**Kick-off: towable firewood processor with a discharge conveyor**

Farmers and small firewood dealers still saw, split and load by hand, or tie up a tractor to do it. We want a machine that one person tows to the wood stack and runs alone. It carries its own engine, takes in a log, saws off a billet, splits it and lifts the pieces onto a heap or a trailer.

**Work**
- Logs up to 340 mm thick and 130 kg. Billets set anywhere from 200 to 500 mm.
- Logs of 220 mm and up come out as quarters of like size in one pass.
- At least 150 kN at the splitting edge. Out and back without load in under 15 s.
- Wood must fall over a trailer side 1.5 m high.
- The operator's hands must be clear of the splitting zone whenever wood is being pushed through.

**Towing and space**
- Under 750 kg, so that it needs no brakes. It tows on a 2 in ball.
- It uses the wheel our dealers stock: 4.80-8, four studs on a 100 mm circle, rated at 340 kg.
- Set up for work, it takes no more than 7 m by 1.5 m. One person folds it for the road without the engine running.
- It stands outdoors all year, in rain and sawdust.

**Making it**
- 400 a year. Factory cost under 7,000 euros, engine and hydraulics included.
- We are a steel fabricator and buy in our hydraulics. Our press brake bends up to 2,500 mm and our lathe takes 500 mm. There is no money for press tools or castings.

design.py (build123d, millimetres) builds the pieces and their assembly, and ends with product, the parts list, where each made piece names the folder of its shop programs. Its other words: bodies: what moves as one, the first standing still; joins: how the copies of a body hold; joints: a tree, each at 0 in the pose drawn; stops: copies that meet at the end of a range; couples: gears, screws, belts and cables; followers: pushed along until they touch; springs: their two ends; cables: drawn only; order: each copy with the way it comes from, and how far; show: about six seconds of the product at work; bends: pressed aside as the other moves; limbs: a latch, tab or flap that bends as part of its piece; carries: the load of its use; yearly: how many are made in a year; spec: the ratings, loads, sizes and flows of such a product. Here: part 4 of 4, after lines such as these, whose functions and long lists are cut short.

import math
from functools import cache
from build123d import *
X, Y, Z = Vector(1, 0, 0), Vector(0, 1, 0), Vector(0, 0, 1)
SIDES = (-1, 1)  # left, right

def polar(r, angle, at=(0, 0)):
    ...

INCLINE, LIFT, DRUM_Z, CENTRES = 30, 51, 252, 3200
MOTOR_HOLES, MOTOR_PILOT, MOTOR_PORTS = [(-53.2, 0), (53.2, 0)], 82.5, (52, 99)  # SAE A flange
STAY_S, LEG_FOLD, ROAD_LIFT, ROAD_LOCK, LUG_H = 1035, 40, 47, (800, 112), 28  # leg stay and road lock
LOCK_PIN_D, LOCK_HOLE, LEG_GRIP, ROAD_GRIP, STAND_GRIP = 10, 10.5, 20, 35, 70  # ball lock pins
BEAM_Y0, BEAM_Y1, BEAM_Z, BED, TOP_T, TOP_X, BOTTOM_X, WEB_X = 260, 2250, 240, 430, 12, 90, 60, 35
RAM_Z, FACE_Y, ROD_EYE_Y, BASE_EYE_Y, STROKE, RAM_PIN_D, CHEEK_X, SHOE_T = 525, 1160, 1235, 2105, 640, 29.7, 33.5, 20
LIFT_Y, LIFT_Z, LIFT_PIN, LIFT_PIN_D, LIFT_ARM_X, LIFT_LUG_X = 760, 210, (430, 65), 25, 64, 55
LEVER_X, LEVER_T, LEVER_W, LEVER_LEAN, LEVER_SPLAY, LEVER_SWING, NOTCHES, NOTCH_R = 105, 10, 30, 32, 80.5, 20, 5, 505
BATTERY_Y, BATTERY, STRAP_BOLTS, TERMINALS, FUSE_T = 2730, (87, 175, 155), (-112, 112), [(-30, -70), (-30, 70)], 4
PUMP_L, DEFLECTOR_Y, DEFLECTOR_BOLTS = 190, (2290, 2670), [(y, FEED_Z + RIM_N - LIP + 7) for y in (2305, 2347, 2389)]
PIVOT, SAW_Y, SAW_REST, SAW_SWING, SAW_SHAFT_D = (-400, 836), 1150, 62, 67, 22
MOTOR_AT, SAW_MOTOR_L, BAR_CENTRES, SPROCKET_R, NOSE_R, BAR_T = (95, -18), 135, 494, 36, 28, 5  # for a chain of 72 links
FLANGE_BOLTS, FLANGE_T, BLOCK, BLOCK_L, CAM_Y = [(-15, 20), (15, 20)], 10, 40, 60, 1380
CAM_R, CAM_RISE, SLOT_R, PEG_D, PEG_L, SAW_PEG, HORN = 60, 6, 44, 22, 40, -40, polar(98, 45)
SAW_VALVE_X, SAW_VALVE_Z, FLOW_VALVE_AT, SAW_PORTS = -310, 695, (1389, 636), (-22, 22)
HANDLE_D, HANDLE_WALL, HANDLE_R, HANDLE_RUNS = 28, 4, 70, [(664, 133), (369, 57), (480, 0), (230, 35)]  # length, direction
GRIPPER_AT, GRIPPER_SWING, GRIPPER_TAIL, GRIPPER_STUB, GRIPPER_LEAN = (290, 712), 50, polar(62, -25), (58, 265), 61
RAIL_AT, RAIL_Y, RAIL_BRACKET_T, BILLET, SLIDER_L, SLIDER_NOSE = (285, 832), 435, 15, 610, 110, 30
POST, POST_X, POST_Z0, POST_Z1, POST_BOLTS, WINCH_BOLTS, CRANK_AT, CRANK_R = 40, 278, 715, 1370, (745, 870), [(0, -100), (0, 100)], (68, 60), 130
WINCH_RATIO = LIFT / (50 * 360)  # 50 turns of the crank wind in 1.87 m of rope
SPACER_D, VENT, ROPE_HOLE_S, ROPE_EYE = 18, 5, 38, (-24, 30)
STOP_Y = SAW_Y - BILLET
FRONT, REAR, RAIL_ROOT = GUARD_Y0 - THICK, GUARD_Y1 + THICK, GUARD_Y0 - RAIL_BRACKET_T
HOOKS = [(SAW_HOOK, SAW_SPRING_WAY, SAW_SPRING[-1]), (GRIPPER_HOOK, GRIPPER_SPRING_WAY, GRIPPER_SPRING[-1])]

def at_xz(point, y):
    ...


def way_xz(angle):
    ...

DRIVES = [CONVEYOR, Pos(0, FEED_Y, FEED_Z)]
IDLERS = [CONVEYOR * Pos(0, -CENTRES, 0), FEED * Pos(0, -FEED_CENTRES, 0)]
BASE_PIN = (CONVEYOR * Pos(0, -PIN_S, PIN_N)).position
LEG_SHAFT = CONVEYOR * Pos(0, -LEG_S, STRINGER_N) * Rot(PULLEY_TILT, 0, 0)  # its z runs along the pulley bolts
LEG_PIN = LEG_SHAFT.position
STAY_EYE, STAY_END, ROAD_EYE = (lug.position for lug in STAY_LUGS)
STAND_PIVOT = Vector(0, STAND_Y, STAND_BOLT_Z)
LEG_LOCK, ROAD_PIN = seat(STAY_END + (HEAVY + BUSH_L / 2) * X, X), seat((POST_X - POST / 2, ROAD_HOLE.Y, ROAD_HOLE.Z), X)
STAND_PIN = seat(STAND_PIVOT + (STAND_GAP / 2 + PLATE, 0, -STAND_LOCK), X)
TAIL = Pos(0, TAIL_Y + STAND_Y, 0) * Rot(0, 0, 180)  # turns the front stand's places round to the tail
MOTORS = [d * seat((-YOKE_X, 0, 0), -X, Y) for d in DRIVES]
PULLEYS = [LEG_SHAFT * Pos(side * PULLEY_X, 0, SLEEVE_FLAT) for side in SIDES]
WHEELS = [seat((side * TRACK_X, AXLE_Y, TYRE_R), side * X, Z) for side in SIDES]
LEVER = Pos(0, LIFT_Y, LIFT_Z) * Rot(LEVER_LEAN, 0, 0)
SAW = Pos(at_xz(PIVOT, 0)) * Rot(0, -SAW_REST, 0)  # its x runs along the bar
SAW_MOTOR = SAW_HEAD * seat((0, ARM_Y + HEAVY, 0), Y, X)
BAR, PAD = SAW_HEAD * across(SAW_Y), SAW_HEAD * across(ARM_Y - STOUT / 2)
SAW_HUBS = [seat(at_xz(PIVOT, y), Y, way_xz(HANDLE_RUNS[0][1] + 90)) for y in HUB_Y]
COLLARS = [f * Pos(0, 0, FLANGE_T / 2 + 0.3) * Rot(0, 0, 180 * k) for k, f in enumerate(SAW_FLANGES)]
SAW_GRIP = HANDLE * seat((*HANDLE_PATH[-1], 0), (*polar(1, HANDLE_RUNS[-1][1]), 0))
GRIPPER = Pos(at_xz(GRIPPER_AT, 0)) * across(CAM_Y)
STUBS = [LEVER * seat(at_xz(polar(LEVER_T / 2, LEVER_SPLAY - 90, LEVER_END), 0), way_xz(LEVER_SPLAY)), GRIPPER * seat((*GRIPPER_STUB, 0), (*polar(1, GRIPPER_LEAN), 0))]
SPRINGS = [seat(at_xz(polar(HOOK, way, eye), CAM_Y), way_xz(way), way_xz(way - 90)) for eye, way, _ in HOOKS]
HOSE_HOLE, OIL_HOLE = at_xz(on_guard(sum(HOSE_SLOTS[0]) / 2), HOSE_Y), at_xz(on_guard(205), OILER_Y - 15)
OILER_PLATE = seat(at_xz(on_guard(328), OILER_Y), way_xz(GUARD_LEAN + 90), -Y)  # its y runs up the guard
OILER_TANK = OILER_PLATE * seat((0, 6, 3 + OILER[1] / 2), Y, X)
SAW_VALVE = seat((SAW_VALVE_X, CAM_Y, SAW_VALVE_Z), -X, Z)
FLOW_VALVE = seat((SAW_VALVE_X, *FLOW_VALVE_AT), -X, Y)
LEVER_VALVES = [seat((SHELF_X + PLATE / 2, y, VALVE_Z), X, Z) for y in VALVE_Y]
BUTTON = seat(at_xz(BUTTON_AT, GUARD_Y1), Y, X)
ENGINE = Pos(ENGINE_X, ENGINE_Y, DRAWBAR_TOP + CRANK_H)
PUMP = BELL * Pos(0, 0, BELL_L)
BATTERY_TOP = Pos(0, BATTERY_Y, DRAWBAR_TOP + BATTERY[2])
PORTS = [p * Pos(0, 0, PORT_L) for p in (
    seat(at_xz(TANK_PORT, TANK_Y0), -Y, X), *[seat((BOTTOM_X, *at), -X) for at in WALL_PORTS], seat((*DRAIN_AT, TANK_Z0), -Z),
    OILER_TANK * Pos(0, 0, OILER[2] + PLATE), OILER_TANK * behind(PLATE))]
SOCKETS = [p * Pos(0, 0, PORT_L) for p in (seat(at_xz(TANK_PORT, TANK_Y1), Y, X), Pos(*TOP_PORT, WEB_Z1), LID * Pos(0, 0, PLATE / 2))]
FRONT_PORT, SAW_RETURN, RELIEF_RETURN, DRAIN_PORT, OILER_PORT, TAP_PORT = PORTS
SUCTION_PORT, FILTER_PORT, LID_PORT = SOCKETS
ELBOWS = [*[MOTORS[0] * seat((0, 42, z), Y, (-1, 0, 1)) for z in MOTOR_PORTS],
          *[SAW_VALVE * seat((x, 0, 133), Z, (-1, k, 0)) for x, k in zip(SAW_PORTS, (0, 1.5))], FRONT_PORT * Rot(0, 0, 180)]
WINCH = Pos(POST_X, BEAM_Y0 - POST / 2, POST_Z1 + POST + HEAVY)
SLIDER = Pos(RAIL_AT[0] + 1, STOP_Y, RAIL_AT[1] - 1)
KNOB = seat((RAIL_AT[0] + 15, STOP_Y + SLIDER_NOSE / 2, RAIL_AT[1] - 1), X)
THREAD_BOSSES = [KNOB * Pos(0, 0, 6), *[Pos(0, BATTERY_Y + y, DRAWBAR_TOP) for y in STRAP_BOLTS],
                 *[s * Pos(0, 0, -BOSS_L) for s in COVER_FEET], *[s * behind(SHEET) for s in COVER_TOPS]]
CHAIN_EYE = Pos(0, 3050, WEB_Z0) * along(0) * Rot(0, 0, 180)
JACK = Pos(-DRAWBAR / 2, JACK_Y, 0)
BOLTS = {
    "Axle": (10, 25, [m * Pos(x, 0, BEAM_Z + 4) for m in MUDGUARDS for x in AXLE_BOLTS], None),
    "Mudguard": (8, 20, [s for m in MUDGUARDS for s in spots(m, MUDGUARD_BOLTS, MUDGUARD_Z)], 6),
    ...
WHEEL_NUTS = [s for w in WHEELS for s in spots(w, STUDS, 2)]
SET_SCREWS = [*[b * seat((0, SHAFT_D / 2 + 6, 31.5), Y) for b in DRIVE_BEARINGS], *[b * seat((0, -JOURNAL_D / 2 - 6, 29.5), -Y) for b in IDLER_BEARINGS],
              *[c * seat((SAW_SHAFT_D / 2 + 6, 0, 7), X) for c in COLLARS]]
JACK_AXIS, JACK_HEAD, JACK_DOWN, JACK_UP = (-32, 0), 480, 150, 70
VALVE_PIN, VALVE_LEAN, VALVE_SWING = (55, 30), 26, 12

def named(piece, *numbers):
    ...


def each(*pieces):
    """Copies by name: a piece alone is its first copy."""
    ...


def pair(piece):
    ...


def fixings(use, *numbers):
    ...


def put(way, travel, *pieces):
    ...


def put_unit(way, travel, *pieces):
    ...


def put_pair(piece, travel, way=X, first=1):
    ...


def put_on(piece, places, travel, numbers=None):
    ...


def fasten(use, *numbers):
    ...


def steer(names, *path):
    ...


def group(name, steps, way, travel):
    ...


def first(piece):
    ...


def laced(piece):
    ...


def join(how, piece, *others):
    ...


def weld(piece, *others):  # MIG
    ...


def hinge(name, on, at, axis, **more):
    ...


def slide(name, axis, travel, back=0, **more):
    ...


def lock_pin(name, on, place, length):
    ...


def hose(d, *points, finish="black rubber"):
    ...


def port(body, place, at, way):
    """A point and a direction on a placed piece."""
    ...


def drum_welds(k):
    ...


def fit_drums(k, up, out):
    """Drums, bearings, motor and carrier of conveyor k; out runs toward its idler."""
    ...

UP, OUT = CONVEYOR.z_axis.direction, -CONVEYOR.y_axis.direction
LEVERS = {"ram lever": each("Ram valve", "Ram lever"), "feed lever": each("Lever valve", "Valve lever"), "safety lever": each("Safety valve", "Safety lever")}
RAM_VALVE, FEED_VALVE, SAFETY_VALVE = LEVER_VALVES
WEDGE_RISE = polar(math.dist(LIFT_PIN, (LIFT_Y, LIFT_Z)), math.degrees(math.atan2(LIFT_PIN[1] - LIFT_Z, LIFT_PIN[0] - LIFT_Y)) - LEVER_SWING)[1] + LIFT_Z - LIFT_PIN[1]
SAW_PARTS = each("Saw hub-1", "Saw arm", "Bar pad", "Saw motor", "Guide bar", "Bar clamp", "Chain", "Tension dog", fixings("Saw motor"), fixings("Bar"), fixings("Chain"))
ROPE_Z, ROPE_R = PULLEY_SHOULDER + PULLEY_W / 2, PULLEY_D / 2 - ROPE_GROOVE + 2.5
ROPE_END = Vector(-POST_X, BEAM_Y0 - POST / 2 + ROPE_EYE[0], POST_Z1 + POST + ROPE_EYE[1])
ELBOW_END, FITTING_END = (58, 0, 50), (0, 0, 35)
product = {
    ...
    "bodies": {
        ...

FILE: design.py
        "tail pin": each("Stand pin-2"),
        **{pin.lower(): each(pin) for pin in ("Leg pin", "Stand pin", "Road pin")},
        "left pulley": each("Pulley-1"),
        "right pulley": each("Pulley-2"),
        "crank": each("Winch crank", "Winch grip"),
        "ram": each("Piston rod", "Pusher shoe", "Pusher face", pair("Pusher cheek"), pair("Gib"), fixings("Gib"), "Ram pin", pair("Ram circlip")),
        "wedge": each("Wedge", pair("Wing")),
        "wedge lift": each("Lift shaft", "Lift arm", "Lift pin", "Lift socket", "Wedge lever", "Lever stub", "Lever grip", "Clip"),
        "saw": SAW_PARTS + each("Saw shaft", "Saw hub-2", "Saw cam", "Saw handle", "Saw grip", pair("Collar"), named("Set screw", 7, 8), fixings("Hub")),
        "sprocket": each("Saw motor shaft", "Sprocket", "Sprocket washer", "Sprocket bolt"),
        "nose": each("Nose wheel"),
        "spool": each("Spool"),
        "gripper": each("Gripper", "Lever stub-2", "Lever grip-2"),

        "length stop": each("Stop slider", "Stop plate", "Thread boss"),
        "knob": each("Clamp knob"),
        **{name: [lever] for name, (_, lever) in LEVERS.items()},
        "engine shaft": each("Crankshaft", "Coupling", "Pump shaft"),
        **{f"{name} wheel": each(f"Wheel hub-{k}", f"Rim-{k}", f"Tyre-{k}", named("Wheel nut", *range(4 * k - 3, 4 * k + 1))) for k, name in ((1, "left"), (2, "right"))},
        "jack": each("Jack leg"),
    },
    "joins": [
        *weld("Bottom flange", pair("Web"), pair("Wedge seat"), "Axle", pair("Lift lug"), named("Stand socket", 1, 2, 3, 4), "Drawbar", "Tank wall"),
        *weld("Top flange", pair("Web"), pair("Anchor lug"), pair("Feed prop"), "Chute", "Tank top"),
        *weld("Tail plate", pair("Web"), pair("Fixing plate"), "Chute"), *weld("Chute", pair("Fixing plate")),
        *weld("Web-1", pair("Wedge seat"), "Cradle-1", named("Side rib", 1, 2, 3), pair("Saw bracket"), "Drawbar"),
        *weld("Web-2", pair("Wedge seat"), "Cradle-2", named("Side rib", 4, 5, 6), "Rail bracket", "Guard bracket", "Drawbar"),
        *weld("Left trough side", "Cradle-1", named("Side rib", 1, 2, 3), pair("Saw bracket"), named("Thread boss", 4, 5)),
        *weld("Right trough side", "Cradle-2", named("Side rib", 4, 5, 6), "Rail bracket", "Guard bracket"),
        *weld("Table", "Left log guide", "Right log guide", pair("Guide gusset")), *weld("Left log guide", "Guide gusset-1"), *weld("Right log guide", "Guide gusset-2"),
        *weld("Drawbar", "Engine platform", named("Drawbar sleeve", 1, 2, 3, 4), named("Thread boss", 2, 3), "Rope eye-2"),
        *weld("Saw bracket-2", "Peg-3", "Spring post-1", "Valve plate"), *weld("Guard bracket", "Peg-4", "Spring post-2"), *weld("Rail bracket", "Stop rail"),
        *weld("Tank shell", "Tank wall", "Tank end", "Suction end", "Port boss-4"), *weld("Tank wall", "Tank end", "Suction end", named("Port boss", 2, 3)),
        *weld("Tank top", "Tank shell", "Tank wall", "Tank end", "Suction end", "Valve shelf", "Tank flange", "Tank socket-2"),
        *weld("Tank end", "Port boss-1"), *weld("Suction end", "Tank socket-1"), *weld("Tank lid", "Tank socket-3"), *weld("Oiler end-2", "Port boss-5"), *weld("Oiler end-1", "Port boss-6"),
        *weld("Lower stringer-2", "Shaft boss", "Stay lug-1"), *weld("Leg crossbar", "Stay lug-2"), *weld("Lower trough", "Stay lug-3"), *weld("Drive yoke", "Tail board"),
        *weld("Stand post", pair("Stand leg")), *weld("Stand leg-1", "Stand foot-1"), *weld("Stand leg-2", "Stand foot-2"),
        *weld("Stand post-2", named("Stand leg", 3, 4)), *weld("Stand leg-3", "Stand foot-3"), *weld("Stand leg-4", "Stand foot-4"),
        *weld("Pusher shoe", "Pusher face", pair("Pusher cheek")), *weld("Pusher face", pair("Pusher cheek")), *weld("Wedge", pair("Wing")),
        *weld("Lift arm", "Lift shaft", "Lift pin", "Lift socket"), *weld("Wedge lever", "Lift shaft", "Lever stub-1"), *weld("Gripper", "Lever stub-2"),
        *weld("Guard band", pair("Guard wall"), named("Thread boss", 6, 7)), *weld("Oiler body", pair("Oiler end"), "Oiler plate"), *weld("Stop slider", "Stop plate", "Thread boss"),
        *weld("Saw arm", "Saw hub-1", "Bar pad"), *weld("Saw hub-2", "Saw cam", "Saw handle"),
        *weld("Gantry bar", pair("Gantry post"), "Winch plate", "Rope eye"),
        *weld("Leg foot", pair("Leg upright")), *weld("Leg crossbar", pair("Leg upright")),
        *weld("Lower trough", pair("Lower stringer"), named("Trough rib", *range(1, 7)), pair("Lower lug")),
        *weld("Upper trough", pair("Upper stringer"), named("Trough rib", 7, 8, 9, 10), named("Rib pad", 1, 2, 3, 4), pair("Upper lug")),
        *weld("Feed trough", pair("Feed stringer"), named("Trough rib", 11, 12, 13, 14)),
        *[w for k in (1, 2) for w in weld(f"Lower stringer-{k}", "Drive yoke", f"Leg lug-{k}", named("Trough rib", k, k + 2, k + 4))
          + weld(f"Upper stringer-{k}", "Tension plate-1", named("Trough rib", k + 6, k + 8))
          + weld(f"Feed stringer-{k}", "Feed yoke", "Tension plate-2", named("Trough rib", k + 10, k + 12))
          + weld(f"Gantry post-{k}", named("Post sleeve", k, k + 2), f"Rest arm-{k}") + weld(f"Rest arm-{k}", f"Peg-{k}")
          + weld(f"Carrier-{k}", named("Prong", 2 * k - 1, 2 * k)) + drum_welds(k)
          + join("press", f"Saw flange-{k}", f"Saw bush-{k}") + join("press", f"Lever stub-{k}", f"Lever grip-{k}")
          + [[clip, f"Ram pin-{k}", "snap"] for clip in named("Ram circlip", 2 * k - 1, 2 * k)]],
        *join("press", "Saw handle", "Saw grip"), *join("glue", "Battery strap", "Battery pad"), *join("press", "Terminal bolt-2", "Terminal boot"),
        *[[f"Idler bearing-{k}", f"Nipple cap-{k}", "press"] for k in (1, 2, 3, 4)],
        *[[clip, "Base pin-1", "snap"] for clip in pair("Base circlip")], *join("clamp", "Lift shaft", "Clip"),
    ],
    "joints": [
        # For the road the joint bolts come out, the upper trough folds 180 degrees on its pivot bushes with the belt slack, the winch draws it
        # to ROAD_LIFT, just short of the pegs, and the road pin goes through the rest arm into the lower trough's lug; here both troughs are one body
        # The carriers slide 35 mm on their prongs, the saw valve 2 mm each way in its slots, and the guide bar with its dog; all stand as set and locked
        hinge("conveyor", "frame", BASE_PIN, -X, range=[0, LIFT], after={"road pin": ROAD_GRIP}),
        hinge("crank", "frame", WINCH * Pos(0, *CRANK_AT), X, range=[0, LIFT / WINCH_RATIO], after={"road pin": ROAD_GRIP}, holds_by=each("Winch", "Winch crank")),
        lock_pin("road pin", "frame", ROAD_PIN, ROAD_GRIP), lock_pin("leg pin", "leg", LEG_LOCK, LEG_GRIP), lock_pin("stand pin", "frame", STAND_PIN, STAND_GRIP),
        hinge("stand", "frame", STAND_PIVOT, X, range=[0, 90], after={"jack": -20, "stand pin": STAND_GRIP + 5}, holds_by=each("Stand pin", "Stand post")),
        lock_pin("tail pin", "frame", TAIL * STAND_PIN, STAND_GRIP),
        hinge("tail stand", "frame", TAIL * Pos(STAND_PIVOT), -X, range=[0, 90], after={"tail pin": STAND_GRIP + 5}, holds_by=each("Stand pin-2", "Stand post-2")),
        hinge("discharge drive", "conveyor", DRIVES[0], X), hinge("discharge idler", "conveyor", IDLERS[0], X),
        hinge("feed drive", "frame", DRIVES[1], X), hinge("feed idler", "frame", IDLERS[1], X),
        hinge("stay", "conveyor", STAY_EYE, X, range=[-30, 158], after={"leg pin": LEG_GRIP + 5}, holds_by=each("Leg pin", "Leg stay")),
        hinge("leg", "conveyor", LEG_PIN, X, range=[-80, LEG_FOLD], after={"crank": 5 / WINCH_RATIO, "leg pin": LEG_GRIP + 5, "stay": 75}, holds_by=each("Leg pin", "Leg stay")),
        *[hinge(name, "conveyor", p, p.z_axis.direction) for name, p in zip(("left pulley", "right pulley"), PULLEYS)],
        slide("ram", -Y, STROKE, at=[0, FACE_Y, RAM_Z], holds_by="load"),
        hinge("wedge lift", "frame", LEVER, -X, range=[0, LEVER_SWING], after={"lever flex": 1.5}, holds_by=each("Wedge lever", "Notch plate")),
        slide("wedge", Z, WEDGE_RISE, at=[0, LIFT_PIN[0], BED], lifts_off=True),
        hinge("saw", "frame", SAW, Y, range=[0, SAW_SWING]),
        hinge("sprocket", "saw", BAR, Y), hinge("nose", "saw", BAR * Pos(BAR_CENTRES, 0, 0), Y),
        slide("spool", -Z, CAM_RISE, at=[PIVOT[0], CAM_Y, SAW_VALVE_Z]),
        hinge("gripper", "frame", GRIPPER, -Y, range=[0, GRIPPER_SWING]),
        slide("length stop", Y, RAIL_ROOT - SLIDER_NOSE - STOP_Y, at=SLIDER.position, after={"knob": 360}, holds_by=each("Clamp knob", "Stop rail")),
        {**hinge("knob", "length stop", KNOB, X, range=[0, 4680], comes_out=True), "type": "screw", "pitch": 1.5},
        # The valves' own springs bring these levers back to the middle
        *[hinge(name, "frame", v * Pos(at_xz(VALVE_PIN, 0)), Y, range=[-VALVE_SWING, VALVE_SWING], holds_by=unit) for (name, unit), v in zip(LEVERS.items(), LEVER_VALVES)],
        hinge("engine shaft", "frame", ENGINE, X), hinge("left wheel", "frame", WHEELS[0], X), hinge("right wheel", "frame", WHEELS[1], X),
        # A crank and screw drive the jack's leg, whose wheel rolls and swivels; wound down, it lifts the drawbar about the axle
        slide("jack", Z, JACK_UP, JACK_DOWN, at=(JACK * Pos(*JACK_AXIS, 300)).position, holds_by=each("Jack", "Jack leg")),
    ],
    "limbs": [{"name": "lever flex", "of": "Wedge lever-1", "box": [[90, -20, 40], [420, 20, 640]], "at": (LEVER * Pos(LEVER_X + LEVER_T / 2, 0, 40)).position, "axis": LEVER.y_axis.direction, "range": [0, 1.5], "with": each("Lever stub", "Lever grip")}],
    "stops": [{"joint": joint, "at": at, "between": each(a, b)} for joint, at, a, b in (
        ("conveyor", LIFT, "Lower trough", "Peg-1"), ("saw", 0, "Saw cam", "Peg-3"), ("saw", SAW_SWING, "Saw cam", "Peg-3"),
        ("gripper", 0, "Gripper", "Peg-4"), ("gripper", GRIPPER_SWING, "Gripper", "Peg-4"), ("ram", 0, "Piston rod", "Cylinder"), ("ram", STROKE, "Piston rod", "Cylinder"))],
    "couples": [
        {"follows": "conveyor", "drive": "crank", "ratio": WINCH_RATIO, "cable": True},  # the mean over the lift, through the winch's gears and drum
        *[{"follows": f"{name} idler", "drive": f"{name} drive", "between": named("Drum shell", k + 2, k), "belt": f"{name.title()} belt-1"} for k, name in ((1, "discharge"), (2, "feed"))],
        {"follows": "nose", "drive": "sprocket", "between": each("Nose wheel", "Sprocket"), "belt": "Chain-1"},
    ],
    "followers": [{"joint": "wedge", "between": each("Wedge", "Lift pin"), "toward": -1}, {"joint": "spool", "between": each("Spool", "Saw cam"), "toward": -1}],
    "bends": [each("Discharge belt", "Leg crossbar")],  # the folded leg lifts the return run
    "springs": [{"copy": copy, "from": [body, s.position], "to": ["frame", (s * Pos(0, 0, length)).position]}
                for copy, body, s, (*_, length) in zip(each("Return spring", "Gripper spring"), ("saw", "gripper"), SPRINGS, HOOKS)],
    "cables": [
        hose(5, port("crank", WINCH, (24, *CRANK_AT), -X), port("frame", WINCH, (20, 40, 60), -Y), port("frame", WINCH, (-12, -33, 56), (0, -1, -0.22)),
             *[port("conveyor", p, (*polar(ROPE_R, a), ROPE_Z), (*polar(1, a - 90), 0)) for p, arc in ((PULLEYS[1], (0, -45, -90)), (PULLEYS[0], (-90, -135, -180))) for a in arc],
             ("frame", ROPE_END + (12, -40, -8), (0, 1, 0.22)), ("frame", ROPE_END + (12, -10, 0), Y), ("frame", ROPE_END, -X), ("frame", ROPE_END + (-12, -10, 0), -Y),
             ("frame", ROPE_END + (8, -70, -15), (0.3, -1, -0.22)), finish="steel"),  # wire rope
        hose(8, ("frame", (-45, 3180, 262), (0, -1, -1)), port("frame", CHAIN_EYE, (*ROPE_EYE, 0), Z), ("frame", (45, 3180, 262), (0, 1, 1)), finish="zinc steel"),  # towing chain

        # The two-stage pump feeds saw valve, ram valve and filter in series, and the ram goes forward only through the safety valve.
        # Its rear section feeds feed valve and flow valve, whose knob sets or stops the conveyor. Most hose ends, their ports and the ties are left out
        hose(42, port("frame", SUCTION_PORT, FITTING_END, Z), ("frame", (135, 2285, 300), (0, 0.5, 1)), port("frame", PUMP, (-42, 0, PUMP_L - 30), X)),  # suction
        hose(22, port("frame", PUMP, (36, 0, 60), X), ("frame", (-50, 2480, 372), (-1, -1, -0.3)), ("frame", (-150, 2240, 350), -Y), ("frame", (-540, 1800, 240), (-0.4, -1, 0.1)),
             ("frame", (-602, 1450, 440), (0, -0.3, 1)), port("frame", ELBOWS[2], ELBOW_END, -X)),  # pump to saw valve

        # The saw motor's sleeved hoses leave angled ends, and bend in the plane of the swing; the ends are left out
        hose(26, port("saw", SAW_MOTOR, (55, 0, SAW_MOTOR_L - 30), -Y), ("frame", HOSE_HOLE, (-1, 0, 0.9)), ("frame", (-480, 1280, 1040), -X), ("frame", (-610, 1300, 880), (0, 0.1, -1)),
             ("frame", (-597, 1325, 630), (0.1, 0.1, -1)), ("frame", (-498, 1335, 538), X), ("frame", (-410, 1338, 595), (0.45, 0, 1)), port("frame", SAW_VALVE, (-10, -38, 60), (1, 0.1, -0.45))),  # saw valve to saw motor
        hose(22, port("saw", SAW_MOTOR, (-42, 0, SAW_MOTOR_L - 30), (-1, 0.6, 0)), ("frame", (-430, 1305, 490), (-0.1, 0.3, -1)), ("frame", (-430, 1510, 275), (0.1, 1, -0.6)),
             port("frame", SAW_RETURN, FITTING_END, -Z)),  # saw motor to tank
        hose(18, port("frame", SAW_VALVE, (-10, 24, 40), Y), ("frame", (-360, 1540, 560), (0.2, 1, -1.3)), port("frame", RELIEF_RETURN, FITTING_END, -Z)),  # main relief to tank
        hose(22, port("frame", ELBOWS[3], ELBOW_END, X), ("frame", (-360, 1440, 480), (1, 0.2, -1.3)), ("frame", (0, 1330, 165), X), ("frame", (200, 1345, 190), (1, 0, 0.7)), ("frame", (262, 1400, 330), Z),
             ("frame", (265, 1540, 440), Y), port("frame", RAM_VALVE, (-22, 0, 60), -Z)),  # saw valve to ram valve
        hose(22, port("frame", RAM_VALVE, (20, 24, 20), Y), ("frame", (115, 1530, 530), (-1, -1, 0)), ("frame", (62, BASE_EYE_Y - 760, RAM_Z), -X)),  # ram back
        hose(22, port("frame", RAM_VALVE, (0, 0, 60), Z), ("frame", (290, 1755, 450), Y), port("frame", SAFETY_VALVE, (-22, 0, 60), -Z)),  # ram valve to safety valve
        hose(22, port("frame", SAFETY_VALVE, (22, -24, 30), -Y), ("frame", (140, 1990, 525), (-1, 0.6, 0)), ("frame", (62, BASE_EYE_Y - 80, RAM_Z), -X)),  # ram forward
        hose(22, port("frame", RAM_VALVE, (22, 0, 60), Z), ("frame", (280, 1550, 505), -Y), port("frame", FILTER_PORT, (38, 0, 60), -X)),  # ram valve to filter
        hose(22, port("frame", SAFETY_VALVE, (0, 0, 60), Z), ("frame", (300, 1700, 410), -Y), port("frame", FILTER_PORT, (38, 0, 30), -X)),  # safety valve to filter
        hose(18, port("frame", PUMP, (42, 0, PUMP_L - 30), X), ("frame", (200, 2420, 470), (0.3, -1, 0)), ("frame", (265, 1960, 545), -Y), port("frame", FEED_VALVE, (22, -24, 40), Y)),  # pump to feed valve
        *[hose(18, port("frame", FEED_VALVE, (10, side * 12, 60), Z), ("frame", (290 + side * 12, 1620, 565), (0, -1, 0.3)), ("frame", (120, 1570 + side * 12, 604), -X),
               ("frame", (-100, 1600 + side * 12, 600), -X), port("frame", MOTORS[1], (0, 42, z), -Y)) for side, z in zip(SIDES, MOTOR_PORTS)],  # feed motor
        hose(18, port("frame", FEED_VALVE, (-22, 0, 60), Z), ("frame", (262, 1660, 320), (0, -0.3, -1)), ("frame", (190, 1580, 145), -X), ("frame", (-100, 1470, 170), (-1, -0.2, 0.5)),
             port("frame", FLOW_VALVE, (37, 0, 50), -X)),  # feed valve to flow valve
        hose(18, port("frame", FEED_VALVE, (-22, 24, 45), Y), ("frame", (250, 1620, 425), -Y), port("frame", FILTER_PORT, (0, 38, 25), -Y)),  # feed valve to filter
        hose(18, port("frame", FLOW_VALVE, (0, 18, 70), Y), ("frame", (-300, 1370, 380), (1, -0.1, -1.3)), ("frame", (-90, 1356, 212), X), port("frame", ELBOWS[4], ELBOW_END, -X)),  # flow valve to tank
        hose(22, port("frame", FLOW_VALVE, (-37, 0, 50), -X), ("frame", (-290, 1000, 400), -Y), ("frame", (-275, 260, 360), (0, -1, -0.2)), ("conveyor", (-415, 20, 235), (-0.2, -0.4, -1)),
             port("conveyor", ELBOWS[1], ELBOW_END, -X)),  # to the conveyor motor
        hose(22, port("conveyor", ELBOWS[0], ELBOW_END, X), port("conveyor", ELBOWS[0], (130, 0, 50), X), ("conveyor", (-340, 30, 240), (0, 0.4, 1)), ("frame", (-240, 260, 330), (0.3, 1, 0)),
             ("frame", (-262, 1000, 370), Y), port("frame", FLOW_VALVE, (-37, 0, 20), X)),  # conveyor motor to the flow valve's return port
        hose(6, port("frame", TAP_PORT, (0, 0, 40), Z), ("frame", (-468, 1040, 970), -Z), ("frame", OIL_HOLE, (1, 0, 0.1)), port("saw", BAR, (62, 26, 2.5), -Z), finish="clear"),  # chain oil
        hose(7, port("frame", BATTERY_TOP, (*TERMINALS[0], 12), Z), port("frame", ENGINE, (0, 58, 66), -X)),  # battery to crankcase
        hose(7, port("frame", BATTERY_TOP * Pos(*TERMINALS[1], 10), (-52, 0, 0), -X), ("frame", (-130, 2660, 380), (0, -1, -0.5)), ("frame", (-160, 2380, 345), -Y),
             port("frame", ENGINE, (-80, -125, 20), -X), finish="red plastic"),  # fuse to starter
        *[hose(4, port("frame", BUTTON, (-37, side * 8, 12), -X), ("frame", (-235 + side * 3, 1358, 1230), (-0.5, 0, -1)), ("frame", (-255 + side * 3, 1358, 700), -Z), ("frame", (-110, 1500, 450 + side * 4), Y),
               ("frame", (-110, 2230, 450 + side * 4), Y), port("frame", ENGINE, (0, -60, 80 + side * 8), -X)) for side in SIDES],  # ignition and earth
    ],
    "order": [
        *first("Bottom flange"), *put(Z, 50, "Web-1", pair("Wedge seat")), *put(Z, 50, "Drawbar"), *put(X, 100, "Web-2"), *put(X, 80, named("Drawbar sleeve", 1, 2, 3, 4)),
        *put(Z, 50, "Top flange", named("Thread boss", 2, 3)),
        *put(-Y, 50, "Tail plate", pair("Fixing plate")), *put(-Z, 60, "Rope eye-2"), *put(Z, 50, pair("Anchor lug"), "Chute"),
        *put(-Z, 80, "Axle", pair("Lift lug"), named("Stand socket", 1, 2, 3, 4)), *put(-X, 100, "Engine platform", "Cradle-1", named("Side rib", 1, 2, 3), pair("Saw bracket")),
        *put(X, 100, "Cradle-2", named("Side rib", 4, 5, 6), "Rail bracket", "Guard bracket"),
        *put(Z, 850, "Left trough side", "Right trough side"), *put(-X, 100, named("Thread boss", 4, 5)), *put(Z, 200, pair("Feed prop")),
        *put(Y, 50, "Peg-3", "Peg-4", pair("Spring post"), "Valve plate"), *put(X, 100, "Stop rail"),
        *group("tank", first("Tank shell") + put(Z, 250, "Tank wall", "Tank end", "Suction end", "Tank top", "Valve shelf", "Tank flange")
               + put_on("Port boss", PORTS, 20, range(1, 5)) + put_on("Tank socket", SOCKETS, 20, (1, 2)), X, 200),
        *put(X, 200, "Notch plate"), *fasten("Notch"),
        *group("wedge lift", first("Lift shaft") + put(X, 60, "Lift arm") + put(-X, 30, "Lift pin") + put(X, 30, "Lift socket", "Wedge lever") + put_on("Lever stub", STUBS, 30, [1]) + put_on("Lever grip", STUBS, 100, [1]), X, 150), *put(-Z, 60, "Clip"),
        *put_unit(-X, 200, "Stub axle-1", "Wheel hub-1"), *put_unit(X, 200, "Stub axle-2", "Wheel hub-2"), *put(Y, 100, pair("Mudguard stay")), *fasten("Axle"),
        *put_pair("Mudguard", 200), *fasten("Mudguard"), *put_unit(-X, 150, "Rim-1", "Tyre-1"), *put_unit(X, 150, "Rim-2", "Tyre-2"), *put_on("Wheel nut", WHEEL_NUTS, 60),
        *group("stand", first("Stand post") + put_pair("Stand leg", 50) + put(-Z, 50, pair("Stand foot")) + put(X, 60, "Stand sleeve"), -Z, 100),
        *group("tail stand", first("Stand post-2") + put_pair("Stand leg", 50, -X, 3) + put(-Z, 50, named("Stand foot", 3, 4)) + put(X, 60, "Stand sleeve-2"), -Z, 100),
        *fasten("Stand"), *put(X, 80, "Stand pin"), *put(-X, 80, "Stand pin-2"),
        *put(Z, 100, "Coupler"), *fasten("Coupler"), *put_unit(-X, 100, "Jack", "Jack leg"), *fasten("Jack"),
        *put_unit(-Y, 2000, "Cylinder", "Piston rod"), *put(-X, 120, "Ram pin-2"), *put_pair("Ram circlip", 15, first=3),
        *group("pusher", first("Pusher shoe") + put(Z, 50, "Pusher face", pair("Pusher cheek")), -Y, 1100), *steer("Ram pin-1", -91 * X, 150 * Z, -500 * Y, 600 * Z), *put_pair("Ram circlip", 15),
        *steer("Gib-1", -6 * Z, -25 * X, -250 * Z), *steer("Gib-2", -6 * Z, 25 * X, -250 * Z), *fasten("Gib"),
        *group("wedge", first("Wedge") + put(X, 50, "Wing-2") + put(-X, 50, "Wing-1"), Z, 900),
        *put(Z, 50, "Gasket"), *group("lid", first("Tank lid") + put(Z, 20, "Tank socket-3"), Z, 50), *fasten("Lid"), *put(Z, 205, "Tank cap", "Return filter"),
        *put(Y, 175, "Strainer"), *put_on("Return pipe", [SAW_RETURN, RELIEF_RETURN], 120), *put(-Z, 20, "Drain plug"),
        *put_unit(Z, 450, "Engine", "Crankshaft"), *steer(named("Engine bolt", 1, 3), 37 * Z, -40 * Y, -500 * X), *put(Z, 37, named("Engine bolt", 2, 4)), *put(-Z, 100, named("Engine nut", 1, 2, 3, 4)),
        *put(X, 50, "Coupling"), *put(X, 140, "Bell housing"), *fasten("Bell"), *put_unit(X, 60, "Pump", "Pump shaft"), *fasten("Pump"),
        *put(Z, 100, "Battery"), *group("strap", first("Battery strap") + put(-Z, 180, "Battery pad"), Z, 180), *put(Z, 30, "Fuse"), *fasten("Strap"), *fasten("Terminal"), *put(Z, 30, "Terminal boot"),
        *put_unit(-X, 100, "Saw valve", "Spool"), *put(-X, 100, "Flow valve"), *[step for unit in LEVERS.values() for step in put_unit(X, 100, unit)],
        *fasten("Valve"), *put_on("Elbow", ELBOWS, 30, (3, 4, 5)),
        *group("guard", first("Guard band") + put_on("Thread boss", THREAD_BOSSES, 20, (6, 7)) + put_pair("Guard wall", 30, Y), Z, 750), *fasten("Guard"), *fasten("Bracket"),
        *put(Y, 30, "Stop button"), *fasten("Button"),
        *[step for k, side in zip((1, 2), SIDES) for step in group(f"saw flange {k}", first(f"Saw flange-{k}") + put(Y, 20, f"Saw bush-{k}"), side * Y, 60)], *fasten("Flange"),
        *group("saw head", first("Saw arm") + put(-Y, 30, "Saw hub-1", "Bar pad") + put_unit(Y, 50, "Saw motor", "Saw motor shaft") + fasten("Saw motor") + put(-Y, 30, "Sprocket", "Sprocket washer")
               + fasten("Sprocket") + put(-Y, 30, "Tension dog") + fasten("Chain") + put_unit(-Y, 30, "Guide bar", "Nose wheel") + put(-Y, 30, "Bar clamp") + fasten("Bar") + laced("Chain"), -way_xz(SAW_REST), 700),
        *put(-Y, 450, "Saw shaft"), *put_on("Hub bolt", BOLTS["Hub"][2], 60, [1]), *steer("Hub nut-1", -17 * SAW_HUBS[0].x_axis.direction, -40 * Y, 350 * X + 100 * Z, -400 * Y, 600 * Z),
        *put_on("Collar", COLLARS, 100), *put_on("Set screw", SET_SCREWS, 10, (7, 8)),
        *group("saw handle", first("Saw hub-2") + put(-Y, 30, "Saw cam") + put(way_xz(HANDLE_RUNS[0][1]), 30, "Saw handle") + put_on("Saw grip", [SAW_GRIP], 180), Y, 100), *fasten("Hub", 2),
        *put(Y, 50, "Gripper bush"), *group("gripper", first("Gripper") + put_on("Lever stub", STUBS, 30, [2]) + put_on("Lever grip", STUBS, 100, [2]), Y, 20), *put(Y, 20, "Washer-3"), *fasten("Gripper"),
        *put(Y, 30, "Return spring", "Gripper spring"),
        *group("length stop", first("Stop slider") + put(-Y, 90, "Stop plate") + put(X, 20, "Thread boss"), -Y, 140), *put(X, 25, "Clamp knob"), *fasten("Rail"),
        *group("feed conveyor", first("Feed trough") + put(-Z, 50, pair("Feed stringer")) + put(-Z, 130, named("Trough rib", 11, 12, 13, 14), "Tension plate-2")
               + put(-Y, 50, "Feed yoke") + fit_drums(2, Z, Y), Z, 400), *fasten("Prop"), *laced("Feed belt"), *put(Y, 400, "Deflector"), *fasten("Deflector"),
        {"group": "table", "steps": first("Table") + put(Z, 100, pair("Guide gusset"), "Left log guide", "Right log guide")}, {"put": ["@table"], "path": [-560 * Y, 700 * Z]}, *fasten("Table"),
        *put(-X, 200, "Saw cover"), *fasten("Cover"),
        *group("oiler", first("Oiler body") + put_pair("Oiler end", 30, OILER_TANK.z_axis.direction) + put(-OILER_PLATE.z_axis.direction, 30, "Oiler plate")
               + put_on("Port boss", PORTS, 20, (5, 6)) + put(OILER_TANK.z_axis.direction, 30, "Filler cap") + put(-OILER_TANK.z_axis.direction, 30, "Oil tap"), OILER_PLATE.z_axis.direction, 100), *fasten("Oiler"),
        *group("gantry", first("Gantry bar") + put(-Z, 30, pair("Gantry post")) + put(Y, 50, named("Post sleeve", 1, 2, 3, 4)) + put(Z, 30, "Winch plate", "Rope eye")
               + put_pair("Rest arm", 30, -X) + put_pair("Peg", 30, -X), -Y, 200), *fasten("Post"),
        *put_unit(Z, 100, "Winch", "Winch crank", "Winch grip"), *fasten("Winch"),
        *group("conveyor", [
            *first("Lower trough"), *put(-UP, 50, pair("Lower stringer")),
            *put(-UP, 130, named("Trough rib", *range(1, 7))), *put_pair("Leg lug", 60), *put(-UP, 60, "Shaft boss", "Stay lug-1"), *put(X, 30, "Stay lug-3"), *put(UP, 30, pair("Lower lug")),
            *put(-OUT, 50, "Drive yoke"), *put(UP, 100, "Tail board"),
            *group("upper trough", first("Upper trough") + put(-UP, 130, pair("Upper stringer"), named("Trough rib", 7, 8, 9, 10), named("Rib pad", 1, 2, 3, 4), "Tension plate-1")
                   + put(UP, 30, pair("Upper lug")), OUT, 100),
            *put_pair("Pivot bush", 20, -X, first=3), *fasten("Hinge"), *fasten("Joint"), *put(UP, 100, pair("Hopper plate")), *fasten("Hopper"), *fit_drums(1, UP, OUT), *put_on("Elbow", ELBOWS, 30, (1, 2))], -Y, 300),
        *put(X, 370, "Base pin"), *put_pair("Base circlip", 15),
        *group("leg", first("Leg foot") + put(Z, 30, "Leg upright-1", "Leg crossbar") + put(X, 30, "Leg upright-2") + put(Y, 30, "Stay lug-2"), -Z, 300),
        *put(X, 500, "Leg shaft"), *fasten("Shaft"), *put_pair("Pulley sleeve", 70), *put_pair("Pivot bush", 80),
        *put(LEG_SHAFT.z_axis.direction, 15, pair("Pulley"), pair("Washer"), pair("Rope keeper")), *fasten("Pulley"),
        *put(-Z, 100, "Leg stay"), *put(X, 20, "Pivot bush-5"), *fasten("Stay"), *put(X, 45, "Leg pin", "Road pin"), *laced("Discharge belt"),
    ],
    "carries": [{"on": each("Feed trough"), "newtons": 1500}, {"on": each("Lower trough", "Upper trough"), "newtons": 400}],  # a log, and billets on the belt
    "spec": {
        "size": [6300, 1360, 1950],
        "grams": 590000,
        "mates": [["Rim-1", "PCD 100"]],
        "loads": [{"in": "Cylinder-1", "bar": 219}],
        "work": [{"drive": "ram", "by": "fluid", "out": "ram", "travel": STROKE, "newtons": 177000, "rated": 178000},
                 {"drive": "wedge lift", "by": "arm", "out": "wedge", "travel": 120},
                 {"drive": "crank", "by": "hand", "out": "conveyor", "travel": LIFT}],
    },
    "show": [
        {"move": {"feed drive": 360, "feed lever": VALVE_SWING}, "seconds": 0.8},
        {"move": {"gripper": 20, "feed lever": 0}, "seconds": 0.4},
        {"move": {"saw": SAW_SWING, "sprocket": 1440}, "seconds": 1.2},
        {"move": {"saw": 0, "gripper": 0, "ram lever": VALVE_SWING, "safety lever": VALVE_SWING}, "seconds": 0.6},
        {"move": {"ram": STROKE, "discharge drive": 720}, "seconds": 1.5, "steady": True},
        {"move": {"ram": 0, "ram lever": -VALVE_SWING, "safety lever": 0, "discharge drive": 1200}, "seconds": 1, "steady": True},
        {"move": {"crank": 2160, "ram lever": 0}, "seconds": 1.5},
    ],
}
